**Kick-off: robot arc welding cell**

Our customer is a start-up that rents welding cells to small fabrication shops. It needs a six-axis welding arm on a stand, a two-station turning positioner and a two-axis tilt-and-turn table, all served by that one arm. The first three cells must be welding at users' sites within six months. After that we build 60 a year.

**Arm**
- 6 kg payload, with its centre of mass up to 100 mm ahead of the tool face.
- At least 1.3 m from waist axis to wrist centre.
- Repeats within 0.1 mm.
- Tool face to ISO 9409-1-40-4-M6. Carries a 15 kg S 300 wire spool.

**Positioners**
- 250 kg on each station and on the table, centre of mass up to 100 mm off the turning axis, and up to 200 mm above the table.
- Station parts are up to 700 mm long and turn within a 400 mm circle.
- One station is loaded while the other is welded, often with one of them empty. They change over within 5 s.
- Work rests 450 to 850 mm above the floor for loading.

**Welding and safety**
- 350 A at half duty, with spatter and grinding dust all day. No welding current may pass through bearings or the arm's frame.
- Every axis holds its load when power fails.
- Whoever loads a part is shielded from the arc.

**Site**
- The machines, and all that the positioners swing, fit 4.5 x 2.5 m. The arm's own sweep, cabinets, floor cables and fence lie outside that.
- Under 1.4 t in all, in units of at most 600 kg. Concrete floor, M16 anchors.
- The cabinets supply 200 V three-phase servo drives, 24 V and gas in 4 mm hose.

The maker is a general machine builder with welding, machining, sheet metal and paint in house, and the usual suppliers of castings, forgings, gears, mouldings, printed parts, plating, electronics and drives.

The designer's answer:

**Where the heavy work turns**

The 250 kg loads shape this cell more than the 6 kg torch does, so I start with the positioners. Work 100 mm off its axis asks 250 x 9.81 x 0.1 = 245 N m of a turning drive.

The two stations could change places about a level axis or an upright one. About a level axis, with one station empty and the other 375 mm out, gravity alone asks 250 x 9.81 x 0.475 = 1,165 N m. The drive I have in mind gives 969 N m. About an upright axis gravity asks nothing of the drive, so I choose that: a column, a beam on top of it, and a cross arm at each end of the beam. From above it is an H. Each station hangs between a drive in one cross arm and an idler bearing in the other.

The 1,165 N m now bends the column. In a 180 x 180 x 8 tube it makes about 6 N/mm² at the weakest place, the socket window (about 190 cm³ is left there). Stiffness rules here, not strength.

The station axes lie 375 mm out and the beam's side 145 mm, so work can turn in a 460 mm circle. The fixture frame is 776 mm long inside its end bars. Its two 40 x 60 x 4 rails carry 250 kg at mid-span, shared evenly, with under 30 N/mm², upright or on edge. Work 100 mm nearer one rail puts 0.5 + 100/240 = 0.92 of the load on it: nearly 50 N/mm² upright, at its middle hole, a fifth of S235's yield.

A table between two posts would spare its tilt bearings the overhang, but the second post would stand where the torch has to go. I take a one-sided L and pay for it at the bearing: 250 x 9.81 x 0.65 = 1.6 kN m from the work, and perhaps 0.5 more from the cradle. The post (140 x 300 x 8) sees about 10 N/mm² from the work at its own window. The front foot's anchors stand 155 mm beyond the table axis, so the load stays inside them.

**Drives for five slow axes**

All five take the same 2 kW servo. The exchange and tilt axes must pass cables, so they get a hollow cycloidal reducer (36.75:1) behind a 22:76 spur pair, with the motor 98 mm off the axis. Rated torque is 969 N m. Tilt needs 250 x 9.81 x 0.178 = 436 N m for work 100 mm off axis and 147 mm above the tilt axis; the cradle hangs mostly below that axis and takes some of this off. Stations and table have no cable inside, so a coaxial 129:1 unit does, rated 784 N m against 245.

**The arm**

Links of 150, 690, 200 and 565 mm give 150 + 690 + √(200² + 565²) = 1,439 mm to the wrist centre. The farthest corner of the fixture frame on the arm's side lies about 1,180 mm from the waist.

With the arm straight out, and estimated masses for upper arm, elbow with feeder, forearm, wrist and payload, the shoulder holds 9.81 x (22 x 0.35 + 24 x 0.8 + 9 x 1.1 + 4 x 1.3 + 6 x 1.5) ≈ 500 N m.

| Axis | Needs, N m | Rated, N m | Drive |
|---|---|---|---|
| Waist | acceleration only | 490 | 1.5 kW, spur pair, hollow cycloidal |
| Shoulder | 500 | 600 | 1.5 kW, cycloidal 121:1 |
| Elbow | about 135 | 240 | 750 W, cycloidal 126:1 |
| Roll | about 16 | 68 | 400 W, spur pair, hollow strain wave |
| Bend | 6 x 9.81 x 0.22 + 2.4 = 15.3 | 18 | 150 W, belt, strain wave 80:1 |
| Twist | acceleration only; 10 would hold 6 kg 170 mm off axis | 10 | 150 W hollow motor, strain wave 50:1 |

The small wrist drives lose much of their torque to the drag of their sealed hollow shafts: 0.25 of the bend motor's 0.48 N m. That is why the bend axis has so little to spare.

The upper arm stands on one side only. A forked arm would be stiffer in twist, but it would enclose the joints, and here the output screws and cable loops stay within reach. The shoulder's 1,500 N m peak makes about 30 N/mm² in its hollow section (about 50 cm³).

For the twist axis I weigh an ordinary servo with belt and gears against a hollow motor on the axis itself. The torch cable has to run through the wrist, and the hollow motor simply lies round it. The price is a motor made to order.

**What 60 a year allows**

Sixty sets do not repay stamping or die-casting tools, and the first three cells cannot wait for them. Base and turret are sand cast in ductile iron, since no joint has to lift them. Upper arm, elbow and forearm are sand cast in A356, with 2° of draft and 3 mm of stock on machined faces. The wrist yoke is small and thin, so it is investment cast. It would pass the forearm's cast prong with 1 mm to spare, and sand castings vary by more than that, so the prong's inner face is milled 3 mm back where the wrist passes, which leaves 4 mm. Steel rings 4 mm thick spread the load of the shoulder and elbow output screws over the cast webs.

The positioners are welded from laser-cut S235 plate and sawn tube. Welding pulls plates out of true, so each plate that a reducer's case sits in is 20 mm thick, is cut with its bore small, and has its seat milled afterwards, 1 mm deep. Hoods are 2 mm folded sheet.

**Keeping 350 A out of the bearings**

At half duty 350 A heats a lead like 350 x √0.5 ≈ 247 A, so 70 mm² runs at 3.5 A/mm². Left alone, the return current would go through the balls of the main bearings. Laminate 3 mm thick and sleeved screws therefore insulate frames and table. Sprung 400 A brushes take the current from a copper collector at each idler and from the table's nickel-plated hub; they slide out from behind when worn. At the arm, a laminate adapter insulates the torch and a laminate sheet the feeder.

**Cables that twist**

The arm's harness and welding lead rise through a 40 mm tube in the waist, with 820 mm of lead free to twist. They pass shoulder and elbow in loops. Wires and return leads of the exchange and tilt axes have 900 to 1,000 mm free for half a turn each way, and slide on acetal liners. Exposed harness lies in glass-fibre sleeve against spatter. The wire liner is held at its ends only: these stand up to 1,490 mm apart, so I make it about 1,900 mm long, which is still to be tried in that pose. At rest the slack hangs behind the arm, where the fence must allow for it.

**Building and servicing**

Centre gears and tail bearings are pressed onto loose input shafts before these enter their reducers. The arm grows from turret to wrist. The wrist goes in sideways, and the fork plate closes the fork after it. Column, beam, cross arms and fixture frames follow one another; so do post, head and cradle. Gauge holes across the arm's joints mark its zeros, grease plugs are reached from outside or under a hood, and socket panels are wired in front of their windows.

**Against the brief**

- Payload: held by calculation, 15.3 of 18 N m at the bend axis. The stiffness of the torch cable comes on top, so this is to be tested.
- Reach: met, 1,439 mm for 1,300.
- Repeatability: to be tested.
- 250 kg on stations and table: drive torque met, 245 of 784 N m and 436 of 969. The work's screws clamp laminate, which creeps, so the preload that they keep must be worked out before release. The load on the main bearings, up to 2.1 kN m at the tilt axis, is to be confirmed with the reducers' supplier.
- Part size: met, 776 mm long in a 460 mm circle, for 700 in 400.
- Changeover: 180° at 50°/s takes 3.6 s, about 4 s with ramps; to be timed.
- Loading height: met, 505 and 772 mm, between 450 and 850.
- Welding current: frames, table, torch and feeder are insulated; the insulation under dust is to be tested, and so are the sheath of the torch's power pin, where a steel set screw clamps it in the wrist, and the heating of the brushes and of the torch cable, which has only 48 mm² of copper.
- Spatter and dust: to be tested.
- Holding without power: every motor has a spring-applied brake; to be tested at full load.
- Arc shield: missed. The stations' screen turns with the beam and ends at 1,155 mm, too low for a standing person, and the table has none, so as drawn the site needs curtains. Before release the stations' screen must grow until it hides the arc, at the table too, from a standing loader; the model doesn't have this taller screen yet. Its size has to be worked out together with the paths of the arm and the wire liner: with the arm at the table, the liner crosses the screen's swing from about 1,260 mm above the floor. The controller allows no arc while the screen turns. At the table a gate switch in the site's fence stops all drives and the arc while anyone loads there, which costs some welding time.
- Floor: met, about 3.9 x 2.0 m of 4.5 x 2.5.
- Mass: met on estimates, 1,220 kg in all (under 1,400) and 520 kg for the heaviest unit (at most 600); to be weighed.
- Tool face, spool and anchors: met, with four M6 threads on a 40 mm circle round a 25 mm pilot, a 50.1 mm axle for the S 300's bore of at least 50.5, and 18 mm holes for M16.
- Supplies: as given, plus 42 V for the wire feed motor, which the welding supply must bring; the customer has yet to confirm that.
- Six months: to be tested. The made-to-order twist motor is the risk: its maker's delivery date is needed before release, and if that is too late, the axis must be redrawn for a stock motor.

design.py (build123d, millimetres) builds the pieces and their assembly, and ends with product, the parts list, where each made piece names the folder of its shop programs. Its other words: bodies: what moves as one, the first standing still; joins: how the copies of a body hold; joints: a tree, each at 0 in the pose drawn; couples: gears, screws, belts and cables; cables: drawn only; order: each copy with the way it comes from, and how far; show: about six seconds of the product at work; stands: false if it is held, hung or bolted down; mounted: what a wall, door or bench holds; yearly: how many are made in a year; spec: the ratings, loads, sizes and flows of such a product; drives: what moves each axis; tools: tool points with their payload; harnesses: wires and cables with their ends, holds and runs, cut to length. Part 1 of 5:

FILE: design.py
"""Arc welding cell: a six-axis hollow-wrist arm on its stand, a two-station H-frame positioner and a two-axis L-positioner."""
import functools
import math
from bisect import bisect
from collections import defaultdict, namedtuple
from itertools import accumulate

from build123d import *


# ---------------------------------------------------------------- fits and fasteners
PITCH = {3: 0.5, 4: 0.7, 5: 0.8, 6: 1, 8: 1.25, 10: 1.5, 12: 1.75, 16: 2, 20: 1.5}  # M20 is the fine thread of the panel sockets
CLEAR = {3: 3.4, 4: 4.5, 5: 5.5, 6: 6.6, 8: 9, 10: 11, 12: 13.5, 16: 18}
SINK = {3: 6.5, 4: 8.5, 5: 10.5, 6: 11.5, 12: 21}  # counterbores for ISO 4762 heads
CAP_HEAD = {3: 5.5, 4: 7, 5: 8.5, 6: 10, 8: 13, 10: 16, 12: 18, 16: 24}
HEX_KEY = {3: 2.5, 4: 3, 5: 4, 6: 5, 8: 6, 10: 8, 12: 10, 16: 14}
BUTTON_HEAD = {3: 5.7, 4: 7.6, 5: 9.5, 6: 10.5}
SCREW_LENGTHS = (6, 8, 10, 12, 14, 16, 20, 25, 30, 35, 40, 45, 50, 55, 60, 65, 70)
# Keys are DIN 6885, h9 wide, in that standard's JS9 hub keyways: a push fit with next to no play, as the servos reverse
KEY = {8: (3, 1.4), 14: (5, 2.3), 19: (6, 2.8), 22: (6, 2.8), 25: (3, 1.4), 45: (6, 1.8), 60: (8, 3.3)}  # shaft: key width, depth in the hub
SLIP, WIDE_SEAT, PRESS, GEAR_TIGHT = 0.04, 0.06, 0.06, 0.02
LEAD_IN, CLAMP_HOLE, CLAMP_OUT = 0.5, 6.5, 18
EDGE_BREAK = 0.3  # the cut edges of plates and hoods that are too large to tumble are brushed to this radius; they are drawn square
CORD, GLAND, GROOVE_W = 2, 1.6, 2.8  # O-rings are squeezed by a fifth
REGISTER, SKIM = 3, 1  # depth of an output's pilot recess; of a spot face on welded plate
FRAME_DOWEL, STOP_PIN, STOP_SLEEVE = (12, 40), (16, 80), (24, 30)  # diameter and length
DOWEL_TIGHT, DOWEL_FREE, STOP_SEAT = FRAME_DOWEL[0] - SLIP / 2, FRAME_DOWEL[0] + SLIP, STOP_PIN[0] - PRESS / 2
BEARING_TIGHT, BEARING_FREE = 0.01, 0.02  # a ball bearing is pressed on its k5 journal, and slides into its H7 seat
ZERO_MARK = (3.5, 4)  # a hole on each side of a joint's seam: a gauge with two pins drops into both at the axis's zero

# ---------------------------------------------------------------- bought drives
# z = 0 is the mounting face. A reducer's pilot and input lie below it, its flange and output above. Bolt circles: diameter, count, thread.
# Heel: how far the carrier stands out behind the case. Tapped: depth of the case screws' threads in an aluminium housing. Each unit is
# ordered with its main seal fitted, the hollow ones with their centre gear or wave generator on a keyed shaft, which comes loose where a spur gear goes on it.
Reducer = namedtuple("Reducer", "name kind ratio flange thick pilot deep hub high case out shaft bore shoulder tail hollow kg heel tapped", defaults=[0, 0])
RV_50C = Reducer("RV-50C", "hollow cycloidal", 32.54, 222, 22, 176, 30, 150, 38, (204, 8, 8), (118, 6, 10), 60, 48, 33, 64, True, 14.6)
RV_100C = Reducer("RV-100C", "hollow cycloidal", 36.75, 250, 22, 199, 30, 166, 38, (228, 8, 10), (132, 6, 12), 60, 48, 33, 64, True, 19.5)
RV_25N = Reducer("RV-25N", "cycloidal", 126, 133, 20, 94, 26, 94, 36, (123, 16, 5), (68, 6, 8), 30, 19, 0, 30, False, 3.8, tapped=12)
RV_60N = Reducer("RV-60N", "cycloidal", 121, 183, 20, 140, 16, 140, 38, (168, 8, 8), (82, 9, 10), 34, 22, 0, 30, False, 8.9, 15)
RV_80N = Reducer("RV-80N", "cycloidal", 129, 189, 22, 140, 33, 140, 40, (170, 8, 8), (100, 6, 12), 34, 22, 0, 48, False, 9.3)
SHF_32 = Reducer("SHF-32-50", "hollow strain wave", -50, 142, 18, 110, 22, 112, 34, (132, 12, 5), (100, 16, 5), 45, 36, 36, 70, True, 3.1, tapped=14)
SHF_17_80 = Reducer("SHF-17-80", "hollow strain wave", -80, 80, 12, 60, 14, 62, 20, (74, 12, 3), (54, 16, 3), 25, 19, 18, 32, True, 0.6, tapped=9)
SHF_17_50 = SHF_17_80._replace(name="SHF-17-50", ratio=-50)
ROLL_FLANGE, INSULATION = 12, 3  # thickness of what lies on an output; the faces that these offer in its place:
ROLL_OUTPUT = SHF_32._replace(hub=120, high=SHF_32.high + ROLL_FLANGE, out=(58, 8, 6))
WORK_OUTPUT = RV_80N._replace(hub=150, high=RV_80N.high + INSULATION)
KEEPER_TURN = {RV_80N: 0, RV_100C: 90}  # two screws on the case's bolt circle keep an adapter or gear case on its plate
# A servo's shaft points up from its mounting face. Socket: its distance behind that face, its diameter, its plug.
Servo = namedtuple("Servo", "name torque amps square plate pilot spigot pcd m shaft reach stator brake encoder socket wire kg")
SERVO_2000 = Servo("2 kW", 9.55, 9.9, 130, 12, 110, 6, 145, 8, 22, 42, 136, 34, 30, (86, 28, "M23 12"), "1.5 mm2 PTFE", 9.0)
SERVO_1500 = Servo("1500 W", 7.16, 8.0, 130, 12, 110, 6, 145, 8, 22, 42, 102, 22, 18, (86, 28, "M23 12"), "1.5 mm2 PTFE", 7.1)
SERVO_750 = Servo("750 W", 2.39, 4.0, 80, 8, 70, 3, 90, 5, 19, 35, 86, 22, 17, (74, 21, "M17 12"), "0.75 mm2 PTFE", 3.0)
SERVO_400 = Servo("400 W", 1.27, 2.4, 60, 7, 50, 3, 70, 4, 14, 30, 62, 24, 18, (48, 21, "M17 12"), "AWG22 PTFE", 1.6)
SERVO_150 = Servo("150 W", 0.48, 1.6, 40, 5, 30, 2.5, 46, 3, 8, 25, 62, 22, 16, (38, 10, "Micro-Fit 2x6"), "AWG22 PTFE", 0.7)
SERVO_RING = Servo("150 W hollow", 0.48, 1.6, 50, 4, 50, 5.5, 70, 3, 25, 3, 17, 13, 12, (18, 9, "lead"), "AWG22 PTFE", 0.45)  # round; its gland stands 18 off the axis
Spur = namedtuple("Spur", "module pinion wheel width")
BIG_PAIR, ROLL_PAIR, BACKLASH = Spur(2, 22, 76, 18), Spur(1.5, 34, 54, 14), 0.08
BIG_CENTRES, ROLL_CENTRES = (p.module * (p.pinion + p.wheel) / 2 for p in (BIG_PAIR, ROLL_PAIR))
GEAR_ROOM, GEAR_DECK, PINION_ROOM = 54, 74, 56  # behind a hollow reducer's mounting face: floor, motor face; diameter
RUN_OUT, DECK_RUN_OUT = 3, 2  # pitches that a drill goes past a blind thread; fewer over a gear room, whose deck stays closed
BIG_PINION_HUB, ROLL_PINION_HUB, GEAR_SHOULDER = (36, 15), (30, 18), 66
GEAR_SCREW, GEAR_SCREW_IN = 6, 7  # set screw of a gear on a motor shaft; its distance from the end of the hub
GROOVE_UP, GREASE_PORTS, GREASE_PLUG, PLUG_SPOT = 5, [(12, -58), (12, 58)], (8, 13, 4), (18, 4)  # plug: thread, head across and high
PORT_THREAD, ADAPTER_GALLERY, ADAPTER_PORTS = 10, 15, 152  # the adapter's cross holes lie this far from its motor face, their plugs this far apart
ELBOW_GALLERY = 29.5  # the elbow's cross holes lie this far behind its reducer's mounting face, clear of the motor's O-ring
TAIL_BEARING, PIN_BEARING = (60, 78, 10), (20, 32, 7)  # 6812 and 6804
Tube = namedtuple("Tube", "d bore collar seal")
BIG_TUBE, ROLL_TUBE, TUBE_COLLAR, SEAL_W = Tube(44, 40, 54, 58), Tube(34, 30, 42, 46), 4, 7
BIG_TUBE_LENGTH, TUBE_LINER = RV_50C.high + GEAR_DECK + 2, (36.5, 52, 8)  # liner: bore, bell mouth across and long
TUBE_LAND = (RV_50C.bore - 0.2, 10)  # behind a big tube's collar: it carries the O-ring that shuts the reducer's bore
ADAPTER_DECK, INPUT_ROOM = 56, 50  # motor face behind an RV-80N; bore round a coaxial input
PULLEY_TEETH, PULLEY_D, PULLEY_RIM, PULLEY_W, BELT_PITCH, BELT_W, BELT_T = 36, 33.6, 38, 14, 3, 9, 1.4  # HTD 3M
BEND_BELT, SMALL_DECK = 636, 8
BEND_CENTRES = (BEND_BELT - PULLEY_TEETH * BELT_PITCH) / 2


def frame(origin, z, x):
    return Plane(origin, x_dir=x, z_dir=z).location


X, Y, Z = Vector(1, 0, 0), Vector(0, 1, 0), Vector(0, 0, 1)
HERE, FLIP, CENTRE = Location(), Rot(180, 0, 0), [(0, 0)]

# ---------------------------------------------------------------- stand
FLOOR_PLATE, FLOOR_TOP, ANCHOR_ACCESS = (800, 920, 16), 165, 36  # a socket reaches each anchor down its leg
LEG, LEG_PAD = (70, 70, 4), 6
RISER, RISER_Y = (180, 100, 4), -390
DUCT, DUCT_T = (200, 560, 40), 3
PEDESTAL_FOOT, PEDESTAL_FOOT_Y, PEDESTAL_BOLTS = (330, 450, 16), 30, (276, 390)
PEDESTAL, PEDESTAL_TOP, MOUNT_Z, VENT_D = (180, 180, 8), (286, 286, 18), 640, 30
FACING, FACING_CLAMPS = 2, (120, 100)  # stock on a joint face that is milled after welding, and the holes that hold it meanwhile

# ---------------------------------------------------------------- arm: links and pose
SHOULDER_OUT, SHOULDER_UP, UPPER_ARM, ELBOW_UP, FOREARM, WRIST = 150, 440, 690, 200, 565, 120
POSE = {"J1": -4, "J2": 0, "J3": 8, "J4": 0, "J5": -98, "J6": 0}
RANGE = {"J1": (-165, 165), "J2": (-135, 75), "J3": (-83, 170), "J4": (-180, 180), "J5": (-130, 130), "J6": (-360, 360),
         "H1": (-180, 180), "H2": (-360, 360), "H3": (-360, 360), "L1": (-180, 180), "L2": (-360, 360)}
STOCK, DRAFT, CUTTER_R = 3, 2, 10  # on machined faces of sand castings
# base
FOOT, FOOT_H, FOOT_R, FOOT_BOLTS, FOOT_SPOT = 280, 34, 18, 236, 30
BARREL_D, BARREL_TOP, BARREL_FLARE, BASE_ROOM, BASE_DECK, SHROUD_D = 254, 155, (274, 56), 230, 102, 232
BOX_W, BOX_Y, BOX_H, BOX_WINDOW, BOX_Z = 192, 215, 122, (156, 84), 60  # connector box at the rear
BOX_MOUTH, EARTH_AT, EARTH_STUD, LUG_T = (90, 6), (-20, 82), (5, 8, 12, 4, 12), 1  # stud: thread, its depth, collar across and high, height
FOOT_RELIEF = (40, 6)
FOOT_DOWELS = [(118, -88), (-118, 88)]
WAIST_STOP_TURN, WAIST_STOP_R, STOP_LUG = 29, 142, (148, 32, 150)  # the lug on the barrel: reach, width, top
PANEL, PANEL_SCREWS = (180, 110, 4), (168, 96)
PANEL_MAIN, PANEL_WELD, PANEL_GAS, PANEL_BOARD = (23, 14), (0, -25), (45, -25), (-52, 0)
MAIN_SOCKET, MAIN_FLANGE, MAIN_INSERT, MAIN_CUT, MAIN_SCREWS = (113, 43, 28), 5, 12, (86, 35), (103, 32)  # size 16B bulkhead housing
BOARD, BOARD_SCREWS, BOARD_HOLE, STANDOFF = (46, 78, 1.6), (37, 69), 3.2, (4.2, 10)
CELL_PEGS = (2.6, [(-17, -23.2), (-5, 23.2)])  # of the AA holder
# turret; rows run up, across them is the way forward, and their height lies along the shoulder's axis
TURRET_Z, SHOULDER_X, SHOULDER_R = 158, -60, 108
TURRET_ROWS = [(151, -127, 127, -127, 127, 2, 0), (200, -127, 131, -125, 127, 2, 0), (250, -112, 153, -104, 121, 2.2, 0), (295, -66, 186, -76, 101, 2.8, 0),
               (340, -4, 221, -64, 74, 4, 0), (395, 34, 250, -64, 53, 5.5, 0), (432, 42, 258, -64, 47, 6, 0), (548, 42, 258, -64, 46, 6, 0)]
TURRET_ROOM = [(246, 58, 132, -62, 78, 2.2, 0), (295, 56, 168, -54, 76, 2.6, 0), (328, 58, 196, -46, 62, 3, 0), (354, 66, 206, -15, 48, 3, 0), (380, 84, 200, -8, 30, 3, 0)]
NECK_BACK, MOTOR_LUG, MOTOR_FACE, SHOULDER_POCKET, TRUNK_SPOT = 42, (140, 168), (152, 152, 4), 182, 74
HEEL_ROOM = (122, RV_60N.deep + RV_60N.heel)
POCKET_TAIL, POCKET_TAIL_X = ((-SHOULDER_OUT, SHOULDER_UP, 78), (-136, 302, 23)), (20, 100)  # the motor's pocket runs down to a point, and opens the neck
SPOOL_PAD, SPOOL_PAD_SIZE, SPOOL_PAD_SCREWS = (130, 25, 195), (90, 56), (56, 26)
STAY_PAD, STAY_PAD_SIZE, STAY_PAD_SCREWS = (-150, -50, 195), (84, 58), (34, 0)
SHOULDER_STOP, STOP_BOSS, SHOULDER_DOG = (-110, -147, 286), (-68, 36), (-106, 92, 156)  # a pin's tip; its boss's face and size; the arm's pin: x, angle, reach
# upper arm; rows run from shoulder to elbow
ARM_MID = -100
ARM_ROWS = [(-105, -105, 105, -128, -64, 5, ARM_MID), (10, -105, 105, -131, -64, 5, ARM_MID), (75, -88, 88, -133, -68, 5, ARM_MID), (155, -65, 65, -135, -77, 5, ARM_MID),
            (260, -56, 56, -135, -83, 5, ARM_MID), (450, -53, 53, -135, -83, 5, ARM_MID), (545, -57, 57, -134, -76, 5, ARM_MID), (620, -75, 75, -120, -54, 5, ARM_MID),
            (680, -87, 87, -111, -48, 5, ARM_MID), (778, -88, 88, -109, -48, 5, ARM_MID)]
ARM_ROOM = [(104, -61, 61, -120, -82, 4, ARM_MID), (155, -56, 56, -123, -84, 4, ARM_MID), (260, -49, 49, -123, -89, 4, ARM_MID), (450, -46, 46, -123, -89, 4, ARM_MID),
            (545, -49, 49, -123, -83, 4, ARM_MID), (611, -54, 54, -113, -68, 4, ARM_MID)]
ARM_HUBS, ARM_WEB, SHROUD_GAP = (105, 88), 14, 6
ARM_LAND, ARM_WINDOWS, ARM_WINDOW_D = -131, (235, 455), 38  # machined face under the cable cover; core windows
HUB_CAP, HUB_CAP_PCD, HUB_WELL, HUB_BOSS, HUB_CAP_X = (128, 2), 116, 102, 36, (-127, -106)
SCREW_RING = (18, 4)  # width and thickness of the steel rings under the output screws
ELBOW_STOP = (-26, -38, 575)  # the tip of the pin that the elbow's neck meets at both ends of its travel
CABLE_COVER, COVER_FLANGE, COVER_T, COVER_Z, COVER_SCREWS = (50, 400, 23), 20, 2.5, 350, (78, 340)
ARM_CLIPS_Z, COVER_CLIPS_Z = (168, 532), (192, 508)
BUFFER = (22, 44, 5)
# elbow; the neck's rows run up, the head's rows run forward
ELBOW_X, ELBOW_R, ELBOW_DECK, ELBOW_POCKET, ELBOW_MOTOR_SPOT = -42, 98, 40, 150, 112
ROLL_Y, HEAD_LENGTH, HEAD_BACK_FACE = 140, 160, (220, 170, 17)
NECK_ROWS = [(-98, -98, 98, -45, 48, 6, 0), (8, -97, 100, -45, 48, 6, 0), (60, -76, 113, -45, 49, 6, 0), (110, -38, 126, -46, 52, 5, 0), (165, -6, 130, -50, 56, 4, 0)]
HEAD_ROWS = [(-27, 124, 276, -73, 109, 2.4, 0), (20, 119, 281, -74, 110, 2.4, 0), (70, 114, 286, -82, 101, 2.2, 0), (115, 113, 287, -87, 88, 2, 0), (147, 115, 285, -85, 85, 2, 0)]
NECK_ROOM = [(83, -42, 104, -36, 40, 5, 0), (110, -18, 112, -36, 42, 5, 0), (135, -4, 108, -36, 42, 5, 0), (175, 0, 104, -36, 42, 5, 0)]
HEAD_BORE, HEAD_ROOM, ROLL_PINION_ROOM = 98, (132, 42, 128), (60, 20)
CLIP_BOSS, CLIP_BOSS_SIZE, CLIP_LEAN = (-120, -92, 156), (76, 72), 30
TOP_PAD, TOP_PAD_D = (0, -35, 286), 84
GEAR_COVER, GEAR_COVER_R = 20, (71, 40)
GEAR_COVER_SCREWS = [(-61, 0), (-26, 55), (-26, -55), (52, 42), (52, -42)]
FEEDER_INSULATOR, INSULATING_BUSH, BUSH_HOLE = (88, 124, 3), (8, 14, 2), 8.5
FEEDER_SHELF, FEEDER_LEG, FEEDER_LEG_SCREWS = (76, 230, 6), (123, 172), [(-18, -42), (18, -42)]
FEEDER, FEEDER_Y, FEEDER_NOSE, FEEDER_SCREWS = (84, 120, 130), 210, 14, (50, 90)
FEEDER_MOTOR, FEEDER_MOTOR_AT = (60, 170), (50, 160)
# forearm; rows run forward
FOREARM_ROWS = [(150, -85, 85, -85, 85, 2, 0), (192, -84, 84, -84, 84, 2, 0), (232, -70, 74, -74, 82, 2.4, 0), (270, -54, 65, -63, 80, 3.5, 0),
                (305, -51, 62, -59, 77, 5, 0), (350, -50, 60, -52, 73, 5, 0)]
FOREARM_ROOM = [(200, -70, 71, -71, 73, 2, 0), (212, -67, 68, -69, 73, 2, 0), (235, -57, 59, -63, 72, 2.4, 0), (272, -35, 52, -52, 70, 3, 0), (300, -32, 50, -48, 68, 5, 0), (338, -32, 48, -42, 64, 5, 0)]
THROAT_D, FORK_IN, FORK_OUT, FORK_ROOT, FORK_TIP_R = 72, 43, 68, (305, 22, 62), 50
FORK_MIDDLE, FORK_FACED = 440, (400, 190)
FORK_POCKET, FORK_POCKET_AT = (140, 56, 14), (435, 6)
WRIST_SWEEP = 250  # the prong's inner face is milled this wide about the bend axis, where the wrist passes
BEND_X, BEND_RECESS, BEND_MOTOR_UP, BEND_WINDOW = 53, 84, 36, (66, 60)
BEND_MOTOR_OUT = FOREARM - math.sqrt(BEND_CENTRES ** 2 - BEND_MOTOR_UP ** 2)
BEND_MOTOR_ROOM = (36, 102)  # round the motor's encoder: diameter, depth from its face
MOTOR_PLATE, MOTOR_PLATE_SCREWS, MOTOR_PLATE_ROOM = (96, 46, 4), (80, 0), (102, 50, 22)  # its slots tension the belt
BELT_COVER_H, BELT_COVER_R, PRINT_WALL = 25, 14, 3
BELT_COVER_SCREWS = [(285, -12), (440, -30), (440, 50), (601, 0)]
SIDE_X, SIDE_T, SIDE_ROOT, SIDE_TIP_R, SIDE_EDGE, SIDE_FACED = -46, 16, (305, 4, 50), 42, 5, (104, 180)
SIDE_SCREWS, SIDE_DOWELS = [(u, z) for u in (281, 329) for z in (-24, 32)], [(276, 4), (334, 4)]
# wrist; z runs toward the tool
CHEEK, CHEEK_R, WRIST_DECK, TWIST_Z, WRIST_BODY, WRIST_STOCK = (26, 36), 35, 65, 86, (84, 88, 24), 1
RING_FLANGE, RING_SCREWS, RING_FACED, KEY_HOLE = (48, 70, 8), (35, 60), (50, 110), 7  # the twist motor's flange and its seat
PIN_COLLAR, PIN_SHANK, PIN_SEAT = 23, 18, PIN_BEARING[1] + BEARING_FREE
FLANGE_D, FLANGE_SKIRT, FLANGE_BORE = 84, (80.6, 99), 17.5
TOOL_PCD, TOOL_PILOT, TOOL_DOWEL = 40, (25, 4), (6, 12)  # ISO 9409-1-40-4-M6
TORCH_ADAPTER, SENSOR, SENSOR_NOSE, HOLDER = (56, 24), (58, 46), (30, 4), (56, 14, 36, 56)
SENSOR_PCD, SENSOR_FOOT, SENSOR_PILOT, SENSOR_PEG, INSERT = 44, 8, 23, (2.5, 48, 28), (4, 6, 8)  # peg: diameter, circle, angle; insert: threads and length
TORCH_GRIP, TORCH_NECK, TORCH_BEND, NOZZLE = (36, 62), 21, (40, 35), (22, 15, 52)
POWER_PIN, PIN_ENGAGED, PIN_FLAT, PIN_SCREW = 16, 42, 7.5, (4, 3.2)  # the set screw's thread, and its distance from the pin's end
RING_LENGTH = SERVO_RING.stator + SERVO_RING.brake + SERVO_RING.encoder
# wire spool, on the turret
SPOOL, SPOOL_AT, SPOOL_WIRE = (300, 103, 50.5), (148, 163, 465), (180, 250)  # S 300 to ISO 544, at its widest and with its smallest bore
SPOOL_BRACKET, SPOOL_SCREWS, GUIDE = (56, 8), 44, (20, 40, 14)
GUIDE_KNEE, GUIDE_LEAN, GUIDE_OUT = 151, 45, 42  # the guide points along the tangent of the coil
LINER_LOOP = [((170, 345, 720), (-0.3, 1, -0.1)), ((-5, 685, 625), (-0.65, 1, 0)), ((-225, 890, 900), (-0.1, 0, 1))]  # place and heading
AXLE_COLLAR, FELT, FELT_SET, SPOOL_CAP, BRAKE_SPRING = 76, (76, 51, 3), 0.5, 6, (52, 66, 5)
THUMB_SCREW = (10, 25, 36, 8)  # DIN 653: thread, length, head across and high

# ---------------------------------------------------------------- H-frame
H_AT, H_TURN = (-1285, 10), -6
H_FOOT, H_FOOT_CORNER, H_ANCHORS, H_FOOT_HOLE = (320, 390, 20), 25, (256, 320), 156
COLUMN, COLUMN_CAP, COLUMN_SOCKETS, COLUMN_POST = (180, 180, 8), 25, [(y, z) for z in (70, 130) for y in (-32, 32)], 270
COLUMN_WINDOW, PANEL_LAP, SOCKET_PANEL = (104, 100, 100), 16, 6  # width, height and level; the socket panel's overlap and thickness
BEAM, BEAM_Z, SEAT_PLATE, BOX_PLATE = (290, 944, 170), 475, 20, 8
BEAM_OPENING, BEAM_OPENING_Y, BEAM_POSTS = (256, 326), 35, 330
BEAM_FLANGE, BEAM_BOLTS, CABLE_HOLE = 380, (336, 110), 90
BEAM_FLANGE_T, LOOP_POST_AT = SEAT_PLATE - FACING, (-105, 165)
CROSS_ARM, CROSS_OUTER, STATION_X, STATION_Z = (1040, 170, 280), 12, 375, 505
CROSS_Y = BEAM[1] / 2 + BEAM_FLANGE_T
MOTOR_HOLE, HAND_HOLE, OVAL, OVAL_SCREWS = 200, (96, 166), (132, 208), [(0, 94), (0, -94)]
GEAR_CASE_LUG = 134
DISC, DISC_SCREWS, DISC_DOWELS = (270, 25), [(-86, -30), (86, -30)], [(-60, -30), (60, -30)]
FIXTURE_W, RAIL, END_BAR, RAIL_HOLES = 280, (40, 60, 4), 38, (7, 100)
IDLER_D, IDLER_LENGTH, IDLER_HOLE, IDLER_BEVEL, COLLECTOR = 40, 291, 50, 5, (80, 36)
PILLOW, PILLOW_BOLTS, PILLOW_INSERT, PILLOW_SET_Z = (130, 15, 36), 102, (58, 50), 43  # UCF 208
SCREEN, SCREEN_T, SCREEN_TUBE, SCREEN_CUT, SCREEN_FOOT = (1260, 1155), 2, (20, 20, 2), (-155, 250, 925), (70, 380, 6)
SCREEN_SCREWS = [(23, -160), (23, -10)]
HOOD_T, HOOD_R, HOOD_FLANGE = 2, 2, 22
CAP_HOOD, MOTOR_HOOD, HOOD_SCREW_SPAN = (216, 170, 90), (216, 210, 150), 120  # tall, wide, deep
CENTRE_HOOD, CENTRE_HOOD_Y, CENTRE_HOOD_CORNER = (270, 330, 250), 40, 22
CENTRE_RING, CENTRE_RING_SCREWS = (290, 380, 4), (200, 356)
CENTRE_VENTS, VENT_W = (9, 12, 75, (130, 105)), 5  # slots in a panel, pitch, length, panel spacing

# ---------------------------------------------------------------- L-positioner; the origin lies on the floor under the table
L_AT, L_TURN = (765, 8), -2
L_DECK, L_DECK_X, L_DECK_TOP = (896, 470, 8), 258, 110
SILL, SILL_NOSE, L_FOOT, L_PAD, L_ANCHORS = (70, 90, 4), 20, (80, 660, 12), (70, 490, 12), 604
L_RAIL_T, FORK_TUBE, FORK_SPAN, FORK_Z = 10, (100, 50, 3), 454, 50
POST, POST_X, POST_TOP, POST_SOCKETS = (140, 300, 8), 632, 470, [(y, 190) for y in (-70, 0, 70)]
POST_WINDOW, POST_CLAMPS = (176, 70, 190), (192, 0, 0, 190)
GUSSET, GUSSET_TOE, GUSSET_HOLE, GUSSET_Y = (180, 250, 10), (45, 24), (44, 62, 95), 128
FOOT_RIB, HEAD_RIB, RIB_SPAN = (60, 110), (20, 95), 92
HEAD, HEAD_X, HEAD_TOP, HEAD_CORNER, SKIN, SKIN_R = (165, 340), 550, 1055, 58, 6, 8
HEAD_FLOOR, HEAD_BACK, HEAD_OPENING, HEAD_OPENING_Z, HEAD_FLOOR_HOLE = 12, 10, (256, 360), 775, (90, 220)
TILT_Z = 825
L_ARM_W, L_ARM_TIP, L_ARM_Z, L_ARM_CHIN, L_ARM_KNEE, L_ARM_CROWN, L_ARM_CORNER = 260, -185, (487, 685), (-102, 572), 403, (423, 980), 64
L_RIB_X, L_CABLE_HOLE, L_POST_X, CRADLE_POST = 270, (460, 48), 426, (230, -20)
ACCESS, ACCESS_UP, ACCESS_COVER, ACCESS_SCREWS = (170, 250), 160, (206, 290), (188, 90)
HUB, FACEPLATE, FACEPLATE_HOLE, FIXTURE_HOLES = (218, 196, 688, 748), (450, 24), 70, {8: 260, 12: 380}
TABLE_MARK = (9, 8)  # the table's zero, a hole in its rim
TILT_HOOD, TILT_HOOD_W, TILT_HOOD_CHIN, TILT_VENTS = [(188, 0), (130, 86), (10, 168), (-290, 172), (-290, 0)], 270, 50, (5, 17, 190, (-107, 85))
TABLE_HOOD, TABLE_HOOD_CHIN, TABLE_RING, TABLE_RING_SCREWS, TABLE_VENTS = (184, 208, 158), 45, (200, 256, 4), (140, 230), (9, 12, 86, (0, 66))
TABLE_OPENING = (192, 200)

# ---------------------------------------------------------------- welding return and cable holders
BRUSH, BRUSH_HOLDER, BRUSH_SOLE, BRUSH_GAP, BRUSH_SCREWS = (45, 50, 25), (64, 90, 31), 4, 2, [(32, -35.5), (32, 35.5)]
BRUSH_PLAY, BRUSH_CAP, BRUSH_CAP_SCREWS, SPRING_SEAT = 0.3, 8, 70, (21, 4)
WASHER_SINK, WASHER, BIG_WASHER = 9, (6.4, 12, 1.6), (13, 24, 2.5)  # ISO 7089
BOLT_SLEEVE, SLEEVE_COLLAR, SLEEVE_HOLE, SLEEVE_SINK = (12.4, 15, 7), (25, 2), 15.5, (26, 17)  # insulation of the M12 screws that hold the work
BRUSH_LEAD, BRUSH_WEAR, BRUSH_SLOT, BRUSH_SPRING = 31, 12, 22, (1.5, 20, 64)  # spring: wire, outside, free length; 36 N new and 23 N worn
TIE_POST, CLIP_POST, POST_NUT = (10, 90, 12), (10, 50, 12), (16, 4)  # diameter, free length, thread; nut across and high
LOOP_POST = (10, 200, 12)
CLIP_W, CLIP_BAND, CLIP_TAB = 12, 1.5, 9
SOCKET, WELD_SOCKET, GAS_FITTING = (28, 18, 16), (32, 14, 22), (17, 16, 14)  # diameter, length outside, length inside
WELD_STUD, WELD_LUG_T = (10, 16), 3  # the stud behind a return socket takes a cable lug

# ---------------------------------------------------------------- where the links lie, and the drives in them
BASE = Pos(0, 0, MOUNT_Z)
TURRET = BASE * Rot(0, 0, POSE["J1"])
ARM = TURRET * Pos(0, -SHOULDER_OUT, SHOULDER_UP) * Rot(-POSE["J2"], 0, 0)
ELBOW = ARM * Pos(0, 0, UPPER_ARM) * Rot(-POSE["J3"], 0, 0)
FORE = ELBOW * Pos(0, 0, ELBOW_UP) * Rot(0, -POSE["J4"], 0)
YOKE = FORE * Pos(0, -FOREARM, 0) * Rot(90 - POSE["J5"], 0, 0)
TOOL = YOKE * Pos(0, 0, WRIST)
H_FRAME, L_FRAME = Pos(*H_AT) * Rot(0, 0, H_TURN), Pos(*L_AT) * Rot(0, 0, L_TURN)

J1_SEAT = frame((0, 0, TURRET_Z), -Z, Y)
J2_SEAT, J2_OUT = frame((SHOULDER_X, -SHOULDER_OUT, SHOULDER_UP), -X, Z), frame((SHOULDER_X, 0, 0), -X, Z)
J3_SEAT, J3_OUT = frame((ELBOW_X, 0, 0), -X, Z), frame((ELBOW_X, 0, UPPER_ARM), -X, Z)
J4_SEAT, J4_OUT = frame((0, -ROLL_Y, ELBOW_UP), -Y, X), frame((0, -ROLL_Y, 0), -Y, X)
J5_SEAT, J5_OUT = frame((BEND_X, -FOREARM, 0), -X, -Y), frame((BEND_X, 0, 0), -X, Z)
FOREARM_SKIRT = J4_OUT * Pos(0, 0, SHF_32.thick - 1) * FLIP
J6_SEAT = frame((0, 0, TWIST_Z), Z, -Y)
H1_SEAT = frame((0, 0, BEAM_Z + SKIM), -Z, Y)
STATION_SEAT = frame((STATION_X, CROSS_Y + SKIM, STATION_Z), -Y, X)
L1_SEAT = frame((HEAD_X + SKIM, 0, TILT_Z), -X, -Z)
L2_SEAT = frame((0, 0, L_ARM_Z[1] - SKIM), Z, X)
L_ARM_BACK = HEAD_X + SKIM - RV_100C.high + REGISTER
OFFSET_MOTOR = Pos(BIG_CENTRES, 0, -GEAR_DECK)
CASE_BACK = Pos(0, 0, -GEAR_DECK) * FLIP
LINER_SEAT = Pos(0, 0, RV_100C.high - BIG_TUBE_LENGTH)
WAIST_PORTS = J1_SEAT * CASE_BACK * Pos(0, 0, -PLUG_SPOT[1])
J2_MOTOR = J2_SEAT * Pos(0, 0, -RV_60N.high) * Rot(0, 0, 45)
J3_MOTOR = J3_SEAT * Pos(0, 0, -ELBOW_DECK)
J4_COVER = J4_SEAT * Pos(0, 0, -HEAD_LENGTH)
ROLL_MOTOR, ROLL_TEETH_Z = Pos(ROLL_CENTRES, 0, -GEAR_COVER), SHF_32.shoulder - HEAD_LENGTH + 2
ROLL_PHASE = 180 + 180 / ROLL_PAIR.pinion
ROLL_PINION = ROLL_MOTOR * Pos(0, 0, SERVO_400.spigot + 1 + ROLL_PINION_HUB[1]) * Rot(0, 0, ROLL_PHASE)
J5_MOTOR = frame((BEND_X + SMALL_DECK, -BEND_MOTOR_OUT, BEND_MOTOR_UP), X, Y)
J6_MOTOR = Pos(0, 0, WRIST_DECK)
PIN_SCREW_SEAT = frame((0, PIN_FLAT, PIN_SCREW[1] - RING_LENGTH), Y, X)


def radial(r, turn, z):
    """A place on a cylinder about z, looking outward."""
    return Rot(0, 0, turn) * frame((r, 0, z), X, Y)


# grease ports, an inlet and an outlet each: the mouth, and the depth to the room round the input gear
SHOULDER_PORTS = [(J2_SEAT * radial(r, turn, -24), r - HEEL_ROOM[0] / 2 + 3) for r, turn in ((106, 45), (112, -135))]
ELBOW_PORTS = [(J3_SEAT * radial(r, turn, -ELBOW_GALLERY), r - INPUT_ROOM / 2 + 3) for r, turn in ((97, 90), (97, 180))]
GALLERIES = [(radial((RV_80N.flange - 1) / 2, turn, ADAPTER_GALLERY - ADAPTER_DECK), (RV_80N.flange - INPUT_ROOM) / 2 + 3) for turn in (90, -90)]
GALLERY_PORTS = [(Pos(0, side * ADAPTER_PORTS / 2, -ADAPTER_DECK) * FLIP, ADAPTER_GALLERY) for side in (1, -1)]
# stop pins, by their tips; they are met a few degrees past the controller's limits
TURRET_STOPS = [Rot(0, 0, WAIST_STOP_TURN) * Pos(-WAIST_STOP_R, 0, BOX_H + 4) * FLIP, frame(SHOULDER_STOP, -X, Z)]
ARM_STOPS = [J2_OUT * radial(SHOULDER_DOG[2], SHOULDER_DOG[1], SHOULDER_X - SHOULDER_DOG[0]), frame(ELBOW_STOP, X, Z)]
ZERO_MARKS = {"Base": [((-127, 0, 148), -X)], "Turret": [((-127, 0, 165), -X), ((-40, -256, SHOULDER_UP), -Y)], "Upper arm": [((-82, -104, 0), -Y), ((-70, -85, UPPER_ARM), -Y)],
              "Elbow": [((-25, -98, 0), -Y), ((0, -132, 286), Z)], "Forearm": [((0, -165, 85), Z)], "Fork plate": [((FOREARM, SIDE_TIP_R, 5), Y)],
              "Wrist yoke": [((-31, CHEEK_R, 0), Y), ((0, WRIST_BODY[1] / 2, 80), Y)], "Tool flange": [((0, FLANGE_D / 2, -11), Y)]}
PANEL_SEAT = frame((0, BOX_Y, BOX_Z), Y, -X)
BASE_POSTS = [Rot(0, 0, turn) * Pos(-98, 0, BASE_DECK) * FLIP for turn in (0, 180)]
GUIDE_SEAT = Pos(*SPOOL_AT) * Pos(SPOOL[1] / 2, 0, GUIDE_KNEE) * Rot(-GUIDE_LEAN, 0, 0) * Pos(0, 0, GUIDE_OUT)
EARTH_SEAT = Pos(*EARTH_AT, BASE_DECK) * FLIP
SPOOL_SEAT, STAY_SEAT = frame(SPOOL_PAD, X, Y), frame(STAY_PAD, -X, -Y)
FORK_FACE, SIDE_FACE = frame((FORK_OUT, 0, 0), -X, -Y), frame((SIDE_X, 0, 0), -X, -Y)  # x forward, y up
COVER_SEAT = frame((ARM_LAND, 0, COVER_Z), -X, -Y)
CAP_SEATS = [frame((x, 0, z), -X, Z) for x, z in zip(HUB_CAP_X, (0, UPPER_ARM))]
ARM_BUFFER, ELBOW_BUFFER = frame((ARM_MID, -72, 125), -Y, X) * Rot(-16, 0, 0), frame((16, -95, -16), -Y, X)
# cable clips: z stands on the face that bears them, y runs along the cable
TRUNK_SEAT, TRUNK_SIZES = frame((0, -NECK_BACK, 310), Y, -X), (17, 14)
TRUNK_CLIP = TRUNK_SEAT * Pos(-11, 0)
STAY_CLIP = Pos(5, 125) * Rot(0, 0, -38)
STAY_T = 6
STAY_CLIPS = [STAY_CLIP * Rot(0, 180, 0), STAY_CLIP * Pos(0, -22, STAY_T)]
ARM_CLIPS = [frame((ARM_LAND, -8, z), -X, -Y) for z in ARM_CLIPS_Z]
COVER_CLIPS = [Pos(6, z - COVER_Z, CABLE_COVER[2]) for z in COVER_CLIPS_Z]
BOSS_CLIP, BOSS_POST = (frame(CLIP_BOSS, -X, -Y) * Rot(0, 0, turn - CLIP_LEAN) * Pos(*at) for turn, at in ((0, (-4, -8)), (180, (-22, -8))))
TOP_CLIPS = [Pos(*TOP_PAD) * Rot(0, 0, turn) * Pos(-12, 0) for turn in (180, 0)]
SIDE_CLIP = Pos(420, 8) * Rot(0, 0, -90) * Rot(0, 180, 0)


# ================================================================ features
UPRIGHT = (Align.CENTER, Align.CENTER, Align.MIN)
HANGING = (Align.CENTER, Align.CENTER, Align.MAX)


def ring(pcd, count, start=None):
    """Points on a bolt circle, straddling the x axis unless a start angle is given."""
    start = 180 / count if start is None else start
    return [(pcd / 2 * math.cos(a), pcd / 2 * math.sin(a)) for a in (math.radians(start + 360 * k / count) for k in range(count))]


def corners(w, h, x=0, y=0):
    return sorted({(x + i * w / 2, y + j * h / 2) for i in (-1, 1) for j in (-1, 1)})


def disc(d, z0, z1, on=HERE, at=CENTRE, mode=Mode.ADD):
    with Locations([on * Pos(x, y, z0) for x, y in at]):
        Cylinder(d / 2, z1 - z0, align=UPRIGHT, mode=mode)


def drill(on, at, d, depth):
    """Holes into the face whose z points out of the metal. At a thread's diameter they are tapped through."""
    disc(d, -depth, 0, on, at, Mode.SUBTRACT)


def tap_drill(m):
    return round(m - PITCH[m] + 0.01, 1)


def tap(on, at, m, depth=None, run_out=RUN_OUT):
    """Blind threads, two diameters deep unless stated, drilled some pitches deeper."""
    depth = depth or 2 * m
    core, floor = tap_drill(m), -depth - run_out * PITCH[m]
    with Locations([on * Pos(x, y) for x, y in at]):
        add(turned([(0, 0), (m / 2, 0), (m / 2, -depth), (core / 2, -depth), (core / 2, floor), (0, floor)]), mode=Mode.SUBTRACT)


def grease_ports(ports):
    m = GREASE_PLUG[0]
    for on, depth in ports:
        disc(m, -PORT_THREAD, STOCK, on, mode=Mode.SUBTRACT)
        drill(on, CENTRE, tap_drill(m), depth)


def zero_marks(piece):
    d, deep = ZERO_MARK
    for at, out in ZERO_MARKS[piece]:
        disc(d, -deep, STOCK, Plane(at, z_dir=out).location, mode=Mode.SUBTRACT)


def stop_seats(pins):
    for tip in pins:
        drill(tip, CENTRE, STOP_SEAT, STOP_PIN[1])


def stop_boss(tip):
    """A core leaves this much metal round a stop pin's seat."""
    drill(tip, CENTRE, STOP_BOSS[1], STOP_PIN[1] + 20)


def seat(on, d, depth):
    """A bore with its lead-in."""
    add(on * turned([(0, 0), (d / 2 + LEAD_IN, 0), (d / 2, -LEAD_IN), (d / 2, -depth), (0, -depth)]), mode=Mode.SUBTRACT)


def spot_face(on, d, at=CENTRE, clear=12):
    disc(d, 0, clear, on, at, Mode.SUBTRACT)


def face_off(on, w, h, clear=12):
    extrude(on * oblong(w, h, CUTTER_R), amount=clear, mode=Mode.SUBTRACT)


def turned(profile, broken=()):
    """A solid of revolution about z through (radius, z) points; the corners listed in broken get a lead-in chamfer."""
    with BuildPart() as piece:
        with BuildSketch(Plane.XZ) as half:
            Polygon(*profile, align=None)
            if broken:
                chamfer([half.vertices().sort_by_distance(profile[k])[0] for k in broken], LEAD_IN)
        revolve(axis=Axis.Z)
    return piece.part


def bush(bore, d, z0, z1):
    return turned([(bore / 2, z0), (d / 2, z0), (d / 2, z1), (bore / 2, z1)], range(4))


def oblong(w, h, r=0, at=CENTRE):
    with BuildSketch() as sketch:
        with Locations(*at):
            RectangleRounded(w, h, r) if r else Rectangle(w, h)
    return sketch.sketch


def rounds(d, at=CENTRE):
    with BuildSketch() as sketch:
        with Locations(*at):
            Circle(d / 2)
    return sketch.sketch


def oval(w, h):
    with BuildSketch() as sketch:
        Ellipse(w / 2, h / 2)
    return sketch.sketch


def outline(*points):
    """A polygon; a third number at a point rounds that corner."""
    if sum(a[0] * b[1] - a[1] * b[0] for a, b in zip(points, points[1:] + points[:1])) < 0:
        points = points[::-1]
    with BuildSketch() as sketch:
        Polygon(*[p[:2] for p in points], align=None)
        for p in points:
            if len(p) > 2:
                fillet(sketch.vertices().sort_by_distance(p[:2])[0], p[2])
    return sketch.sketch


def lozenge(a, b):
    """Two circles (x, y, radius) and the tangents between them."""
    along = math.atan2(b[1] - a[1], b[0] - a[0])
    swing = math.acos((a[2] - b[2]) / math.dist(a[:2], b[:2]))
    rim = lambda c, t: (c[0] + c[2] * math.cos(along + t), c[1] + c[2] * math.sin(along + t))
    with BuildSketch() as sketch:
        with BuildLine():
            ThreePointArc(rim(a, swing), rim(a, math.pi), rim(a, -swing))
            Line(rim(a, -swing), rim(b, -swing))
            ThreePointArc(rim(b, -swing), rim(b, 0), rim(b, swing))
            Line(rim(b, swing), rim(a, swing))
        make_face()
    return sketch.sketch


def vents(count, pitch, length, at, turn=0, width=VENT_W):
    """Panels of slots that lie along y, or turned."""
    with BuildSketch() as sketch:
        with Locations([Pos(x, y) * Rot(0, 0, turn) for x, y in at]), GridLocations(pitch, 0, count, 1):
            SlotOverall(length, width, rotation=90)
    return sketch.sketch


def folded(points, t, r):
    """The section of a bent sheet: one side follows the points, the metal lies to its left, and r is the inner radius."""
    spots = [Vector(*p) for p in points]
    ways = [(b - a).normalized() for a, b in zip(spots, spots[1:])]
    near, far = [], []
    for spot, before, after in zip(spots, ways[:1] + ways, ways + ways[-1:]):
        other = spot + Z.cross(before + after) * (t / (1 + before.dot(after)))
        turn = before.cross(after).Z
        radii = ((), ()) if abs(turn) < 1e-9 else ((r + t,), (r,)) if turn > 0 else ((r,), (r + t,))
        near.append((spot.X, spot.Y, *radii[0]))
        far.append((other.X, other.Y, *radii[1]))
    return outline(*near, *far[::-1])


def plate(t, shape, *holes):
    """A flat piece on z = 0."""
    with BuildPart() as piece:
        with BuildSketch():
            add(shape)
            for hole in holes:
                add(hole, mode=Mode.SUBTRACT)
        extrude(amount=t)
    return piece.part


def box_tube(w, h, wall, length):
    return plate(length, oblong(w, h, 2 * wall), oblong(w - 2 * wall, h - 2 * wall, wall))


def pad(on, size, r, depth):
    """A cast boss whose top carries machining stock above the face, and whose sides spread by the draft."""
    extrude(on * Pos(0, 0, STOCK) * FLIP * oblong(*size, r), amount=depth, taper=-DRAFT)


def cup(on, d, depth):
    """A cast pocket that opens along z with draft and has a rounded floor."""
    with BuildPart() as pocket:
        revolve(Plane.XZ * outline((0, 0), (d / 2, 0, 4), (d / 2 + depth * math.tan(math.radians(DRAFT)), depth), (0, depth)), Axis.Z)
    add(on * pocket.part, mode=Mode.SUBTRACT)


def ridge(on, reach):
    """Stock on a face that stands across the parting: it falls away to both sides along x."""
    top = 2 * STOCK
    fall = reach * SLOPE * 0.6
    extrude(on * (Plane.XZ * outline((0, top), (reach, top - fall), (reach, top + STOCK), (-reach, top + STOCK), (-reach, top - fall))), amount=reach, both=True, mode=Mode.SUBTRACT)


def keyed_bore(d, z0, z1):
    w, deep = KEY[d]
    disc(d, z0, z1, mode=Mode.SUBTRACT)
    with Locations((d / 4 + deep / 2, 0, z0)):
        Box(d / 2 + deep, w, z1 - z0, align=UPRIGHT, mode=Mode.SUBTRACT)


def key(d, z0, z1):
    w, deep = KEY[d]
    with Locations((d / 2 - 0.2, 0, z0)):
        Box(2 * deep, w - SLIP, z1 - z0, align=UPRIGHT)


def involute(module, teeth):
    """A spur wheel of 20 degrees with a tooth on +x."""
    pitch_r, angle = module * teeth / 2, math.radians(20)
    base, root, tip = pitch_r * math.cos(angle), pitch_r - 1.25 * module, pitch_r + module
    unrolled = lambda r: math.tan(a := math.acos(min(base / r, 1))) - a
    half = lambda r: (math.pi * module / 2 - BACKLASH) / (2 * pitch_r) + unrolled(pitch_r) - unrolled(r)
    at = lambda r, side, n: (r * math.cos(a := 2 * math.pi * n / teeth + side * half(r)), r * math.sin(a))
    tooth = [((root, -1), (pitch_r, -1), (tip, -1)), ((tip, -1), (tip, 0), (tip, 1)), ((tip, 1), (pitch_r, 1), (root, 1))]
    rim = []
    for n in range(teeth):
        rim += [Edge.make_three_point_arc(*(at(*spot, n) for spot in arc)) for arc in tooth] + [Edge.make_line(at(root, 1, n), at(root, -1, n + 1))]
    return Face(Wire(rim))


def pilot_bore(reducer):
    """The seats of the hollow cycloidal reducers are bored at the top of H8; the smaller ones are H7."""
    return reducer.pilot + (WIDE_SEAT if reducer in (RV_50C, RV_100C) else 0)


def reducer_seat(on, reducer, depth=None):
    seat(on, pilot_bore(reducer), depth or reducer.deep + 1)
    tap(on, ring(*reducer.case[:2]), reducer.case[2], reducer.tapped)


def keepers(reducer):
    return ring(reducer.case[0], 2, KEEPER_TURN[reducer])


def clamp_holes(on, seat_d, depth):
    drill(on, ring(seat_d + 2 * CLAMP_OUT, 4), CLAMP_HOLE, depth)  # they hold the piece while its seat is milled, and drain it later


def plate_seat(on, reducer):
    """A reducer's seat in a welded plate: its screws pass through to the case or adapter behind."""
    spot_face(on, reducer.flange + 4)
    seat(on, pilot_bore(reducer), SEAT_PLATE)
    drill(on, ring(*reducer.case[:2]), CLEAR[reducer.case[2]], SEAT_PLATE)
    drill(on, keepers(reducer), 6, SEAT_PLATE)
    clamp_holes(on * Pos(0, 0, SKIM), reducer.flange, SEAT_PLATE)


def output_face(on, reducer):
    """The face of the driven piece that looks at the reducer."""
    return on * Pos(0, 0, reducer.high - REGISTER) * FLIP


def output_seat(face, reducer, through, tube=None):
    seat(face, reducer.hub, REGISTER)
    drill(face, ring(*reducer.out[:2]), CLEAR[reducer.out[2]], through)
    if tube:
        seat(face * Pos(0, 0, -REGISTER), tube.collar, TUBE_COLLAR)
        drill(face, CENTRE, tube.bore, through)


def motor_seat(motor, servo, room, through, run_out=RUN_OUT):
    face = motor * FLIP
    seat(face, servo.pilot, servo.spigot + GLAND)
    drill(face, CENTRE, room, through)
    tap(face, ring(servo.pcd, 4), servo.m, 2 * servo.m - 1, run_out)


def tail_seats(floor, tube):
    """In a gear room's floor: the seats of the centre gear's bearing and of the lip seal on the cable tube."""
    _, d, w = TAIL_BEARING
    seat(floor, d + BEARING_FREE, w)
    drill(floor, CENTRE, d - 8, w + 1)
    seat(floor * Pos(0, 0, -w - 1), tube.seal, SEAL_W)
    drill(floor, CENTRE, tube.d + 4, GEAR_COVER + 2 * STOCK)


def clip_screw(d):
    return [(-d / 2 - CLIP_TAB, 0)]


# ================================================================ sculpted bodies
def cross_section(x, y0, y1, z0, z1, n, mid, slope):
    """The outline across X at x: y0 to y1 wide at height mid, z0 to z1 high. n: 2 an ellipse, 3 full, 6 nearly square; (above, below) if they differ. Both halves lean in from mid by slope, the draft."""
    y, half, edges = (y0 + y1) / 2, (y1 - y0) / 2, []
    for high, power in zip((z1 - mid, z0 - mid), n if isinstance(n, tuple) else (n, n)):
        lean = min(slope * abs(high), 0.6 * half)
        turns = [k * math.pi / 400 for k in range(401)]
        rise = [abs(math.sin(t)) ** (2 / power) if 0 < k < 400 else 0 for k, t in enumerate(turns)]
        fine = [Vector(x, y + (half - lean * r) * math.copysign(abs(math.cos(t)) ** (2 / power), math.cos(t)), mid + high * r) for t, r in zip(turns, rise)]
        run = [0, *accumulate((b - a).length for a, b in zip(fine, fine[1:]))]
        spots = [(bisect(run, s := run[-1] * k / 12) - 1, s) for k in range(1, 12)]
        points = [fine[0], *(fine[i] + (fine[i + 1] - fine[i]) * ((s - run[i]) / (run[i + 1] - run[i])) for i, s in spots), fine[-1]]
        ways = [Vector(0, -lean, way * high).normalized() * (run[-1] / 12) for way in (1, -1)]
        edges.append(Edge.make_spline(points, ways, parameters=list(range(13)), scale=False))
    return Wire(edges)


def rounded(s, depth, how):
    """Rows that close the end s over depth: a "dome", a barrel about "y" or "z" (which narrows at its tip, for draft), or "flat" with an edge of that radius."""
    x, y0, y1, z0, z1, n, mid = s
    y, out = (y0 + y1) / 2, []
    for f in (0.12, 0.2, 0.3, 0.4, 0.5, 0.6, 0.7, 0.8, 0.87, 0.93, 0.97, 0.99, 1):
        fy, fz = {"dome": (f, f), "y": (1, f), "z": (f, 1 - (1 - f) ** 4 * 1.3), "flat": (1, 1)}[how]
        edge = abs(depth) * (1 - f) * (how == "flat")
        out.append((x + depth * (1 - math.sqrt(1 - f * f)), y + (y0 - y) * fy + edge, y + (y1 - y) * fy - edge, mid + (z0 - mid) * fz + edge, mid + (z1 - mid) * fz - edge, n, mid))
    return out


def even(rows):
    """Rows at even steps, on curves that pass through the given ones and never overshoot them: a loft through uneven sections bulges."""
    flat = [(*r[:5], *(r[5] if isinstance(r[5], tuple) else (r[5], r[5])), r[6]) for r in rows]
    steps = [math.hypot(b[0] - a[0], max(abs(v - u) for u, v in zip(a[1:5], b[1:5]))) for a, b in zip(flat, flat[1:])]
    rates = [[(v - u) / h for u, v in zip(a, b)] for a, b, h in zip(flat, flat[1:], steps)]
    slopes = [rates[0], *([2 * p * q / (p + q) if p * q > 0 else 0 for p, q in zip(a, b)] for a, b in zip(rates, rates[1:])), rates[-1]]
    out, count = [], min(max(round(sum(steps) / 15), 20), 40)
    for i in range(count):
        s, k = i * sum(steps) / (count - 1), 0
        while k < len(steps) - 1 and s > steps[k]:
            s, k = s - steps[k], k + 1
        t, h = s / steps[k], steps[k]
        r = [(1 + 2 * t) * (1 - t) ** 2 * a + t * (1 - t) ** 2 * h * p + t * t * (3 - 2 * t) * b + t * t * (t - 1) * h * q for a, b, p, q in zip(flat[k], flat[k + 1], slopes[k], slopes[k + 1])]
        out.append((*r[:5], (r[5], r[6]), r[7]))
    return out

def sculpt(rows, at, start=None, end=None):
    """A smooth solid along the plane's x through rows (x, y0, y1, z0, z1, n, mid). start and end: (depth, how) closes that end."""
    for way, how in ((1, start), (-1, end)):
        first, rest = (rows[0], rows[1:]) if way > 0 else (rows[-1], rows[-2::-1])
        rows = ((rounded(first, way * how[0], how[1]) if how else [first]) + rest)[::way]
    rows = even(rows)
    near = [(rows[max(k - 1, 0)], rows[min(k + 1, len(rows) - 1)]) for k in range(len(rows))]
    steep = [min(math.hypot(1, max(abs(b[1] - a[1]), abs(b[2] - a[2])) / (b[0] - a[0])), 4) for a, b in near]
    return Solid.make_loft([at * cross_section(*r, math.tan(math.radians(DRAFT)) * s) for r, s in zip(rows, steep)])


RISING, FORWARD_SPLIT_UPRIGHT, FORWARD_SPLIT_LEVEL = Plane((0, 0, 0), Z, X), Plane((0, 0, 0), -Y, X), Plane((0, 0, 0), -Y, Z)
SLOPE = math.tan(math.radians(DRAFT))


# ================================================================ arm: castings
@functools.cache
def base_skin():
    with BuildPart() as skin:
        extrude(Pos(0, 0, -STOCK) * oblong(FOOT, FOOT, FOOT_R), amount=FOOT_H + 2 * STOCK, taper=DRAFT)
        fillet(skin.edges().group_by(Axis.Z)[-1], 4)
        flare, waist = BARREL_FLARE
        foot_r = BARREL_D / 2 + (BARREL_TOP - waist) * SLOPE * 0.7
        revolve(Plane.XZ * outline((0, FOOT_H), (flare / 2 - 2, FOOT_H), (foot_r, waist, 30), (BARREL_D / 2, BARREL_TOP + STOCK), (0, BARREL_TOP + STOCK)), Axis.Z)
        reach = BOX_Y + STOCK + 2
        with BuildPart():
            extrude(Pos(0, reach / 2, -STOCK) * oblong(BOX_W + 8, reach, 9), amount=BOX_H + STOCK, taper=1.5)
            fillet(edges().group_by(Axis.Z)[-1], 4)
        out, wide, top = STOP_LUG
        extrude(Rot(0, 0, WAIST_STOP_TURN) * Pos(out - 15, 0, FOOT_H) * oblong(30, wide, 3), amount=top - FOOT_H, taper=1.2)
        cup(Pos(0, 0, TURRET_Z - RV_50C.high + REGISTER), SHROUD_D, RV_50C.high)
    return skin.part


def base_core(print_length=0):
    """The room under the deck and the tunnel to the connector panel"""
    with BuildPart() as core:
        revolve(Plane.XZ * outline((0, -STOCK - print_length), (BASE_ROOM / 2, -STOCK - print_length), (BASE_ROOM / 2, BASE_DECK, 8), (0, BASE_DECK)), Axis.Z)
        extrude(PANEL_SEAT * Pos(0, 0, -BOX_Y) * oblong(BOX_WINDOW[0], BOX_WINDOW[1] - 1, 6), amount=BOX_Y + 2 * STOCK + print_length)
        extrude(PANEL_SEAT * Pos(0, 0, -BOX_MOUTH[1]) * oblong(BOX_WINDOW[0] - 12, BOX_MOUTH[0], 3), amount=BOX_MOUTH[1] + 2 * STOCK + print_length)
    return core.part


def make_base():
    with BuildPart() as base:
        add(base_skin())
        add(base_core(), mode=Mode.SUBTRACT)
        face_off(FLIP, 2 * FOOT, 2 * FOOT)
        face_off(Pos(0, 0, BARREL_TOP), FOOT, FOOT)
        face_off(PANEL_SEAT, FOOT, FOOT)
        face_off(Pos(0, -FOOT / 2, FOOT_RELIEF[1]) * FLIP, FOOT_RELIEF[0], FOOT / 2)
        spot_face(Pos(0, 0, FOOT_H), FOOT_SPOT, corners(FOOT_BOLTS, FOOT_BOLTS))
        drill(FLIP, corners(FOOT_BOLTS, FOOT_BOLTS), CLEAR[16], FOOT_H)
        output_seat(output_face(J1_SEAT, RV_50C), RV_50C, TURRET_Z - BASE_DECK, BIG_TUBE)
        clamp_holes(output_face(J1_SEAT, RV_50C), RV_50C.hub, TURRET_Z - BASE_DECK)
        disc(DOWEL_FREE, 0, FRAME_DOWEL[1] - PEDESTAL_TOP[2] + 2, at=FOOT_DOWELS, mode=Mode.SUBTRACT)
        zero_marks("Base")
        tap(PANEL_SEAT, corners(*PANEL_SCREWS), 5)
        tap(EARTH_SEAT, CENTRE, EARTH_STUD[0])
        for post in BASE_POSTS:
            tap(post, CENTRE, CLIP_POST[0], CLIP_POST[2] + 2)
    return base.part


@functools.cache
def turret_skin():
    deck = TURRET_Z + GEAR_DECK
    with BuildPart() as skin:
        add(sculpt(TURRET_ROWS, RISING, end=(SHOULDER_R, "z")))
        ridge(J1_SEAT * Rot(0, 0, 90), FOOT / 2)
        with BuildPart(mode=Mode.SUBTRACT):  # the step behind the neck falls away to both sides
            for side in (-1, 1):
                step = Plane.YZ * outline((STOCK - NECK_BACK, deck + 1, 14), (FOOT, deck + 1), (FOOT, 2 * deck), (STOCK - NECK_BACK, 2 * deck))
                extrude(step, amount=FOOT, dir=(side, -SLOPE, -SLOPE))
        wide, back = MOTOR_LUG
        lug = outline((BIG_CENTRES - wide / 2, TURRET_Z + 6, 6), (back + STOCK, TURRET_Z + 6, 24), (back + STOCK, deck + 5, 4), (BIG_CENTRES - wide / 2, deck + 5, 4))
        extrude(Plane.YZ * lug, amount=wide / 2, both=True, taper=DRAFT)
        pad(SPOOL_SEAT, SPOOL_PAD_SIZE, 10, 50)
        pad(STAY_SEAT, STAY_PAD_SIZE, 10, 80)
        pad(frame((STOP_BOSS[0], *SHOULDER_STOP[1:]), -X, Z), (STOP_BOSS[1],) * 2, STOP_BOSS[1] / 2 - 1, STOCK - STOP_BOSS[0])
        cup(J2_SEAT * Pos(0, 0, STOCK + 1 - HEEL_ROOM[1]), HEEL_ROOM[0] - 3 * STOCK, RV_60N.high)
    return skin.part


def gear_room_core(print_length=0):
    return J1_SEAT * turned([(0, STOCK + print_length), (RV_50C.pilot / 2 - STOCK, STOCK + print_length), (RV_50C.pilot / 2 - STOCK, STOCK - GEAR_ROOM), (0, STOCK - GEAR_ROOM)])


def shoulder_pocket(print_length=0):
    """The shoulder motor's pocket; it narrows toward the print of its core."""
    r, depth = SHOULDER_POCKET / 2, SHOULDER_R + print_length
    with BuildPart() as pocket:
        revolve(Plane.XZ * outline((0, 0), (r, 0, 4), (r - depth * SLOPE * 0.6, depth), (0, depth)), Axis.Z)
    with BuildPart() as opening:
        add(J2_MOTOR * FLIP * Pos(0, 0, STOCK) * pocket.part)
        extrude(Plane.YZ.offset(POCKET_TAIL_X[0]) * lozenge(*POCKET_TAIL), amount=POCKET_TAIL_X[1] - POCKET_TAIL_X[0] + print_length, taper=1.2)
    return opening.part


def shoulder_core(print_length=0):
    with BuildPart() as core:
        add([sculpt(TURRET_ROOM, RISING), shoulder_pocket(print_length)])
        stop_boss(TURRET_STOPS[1])
    return core.part
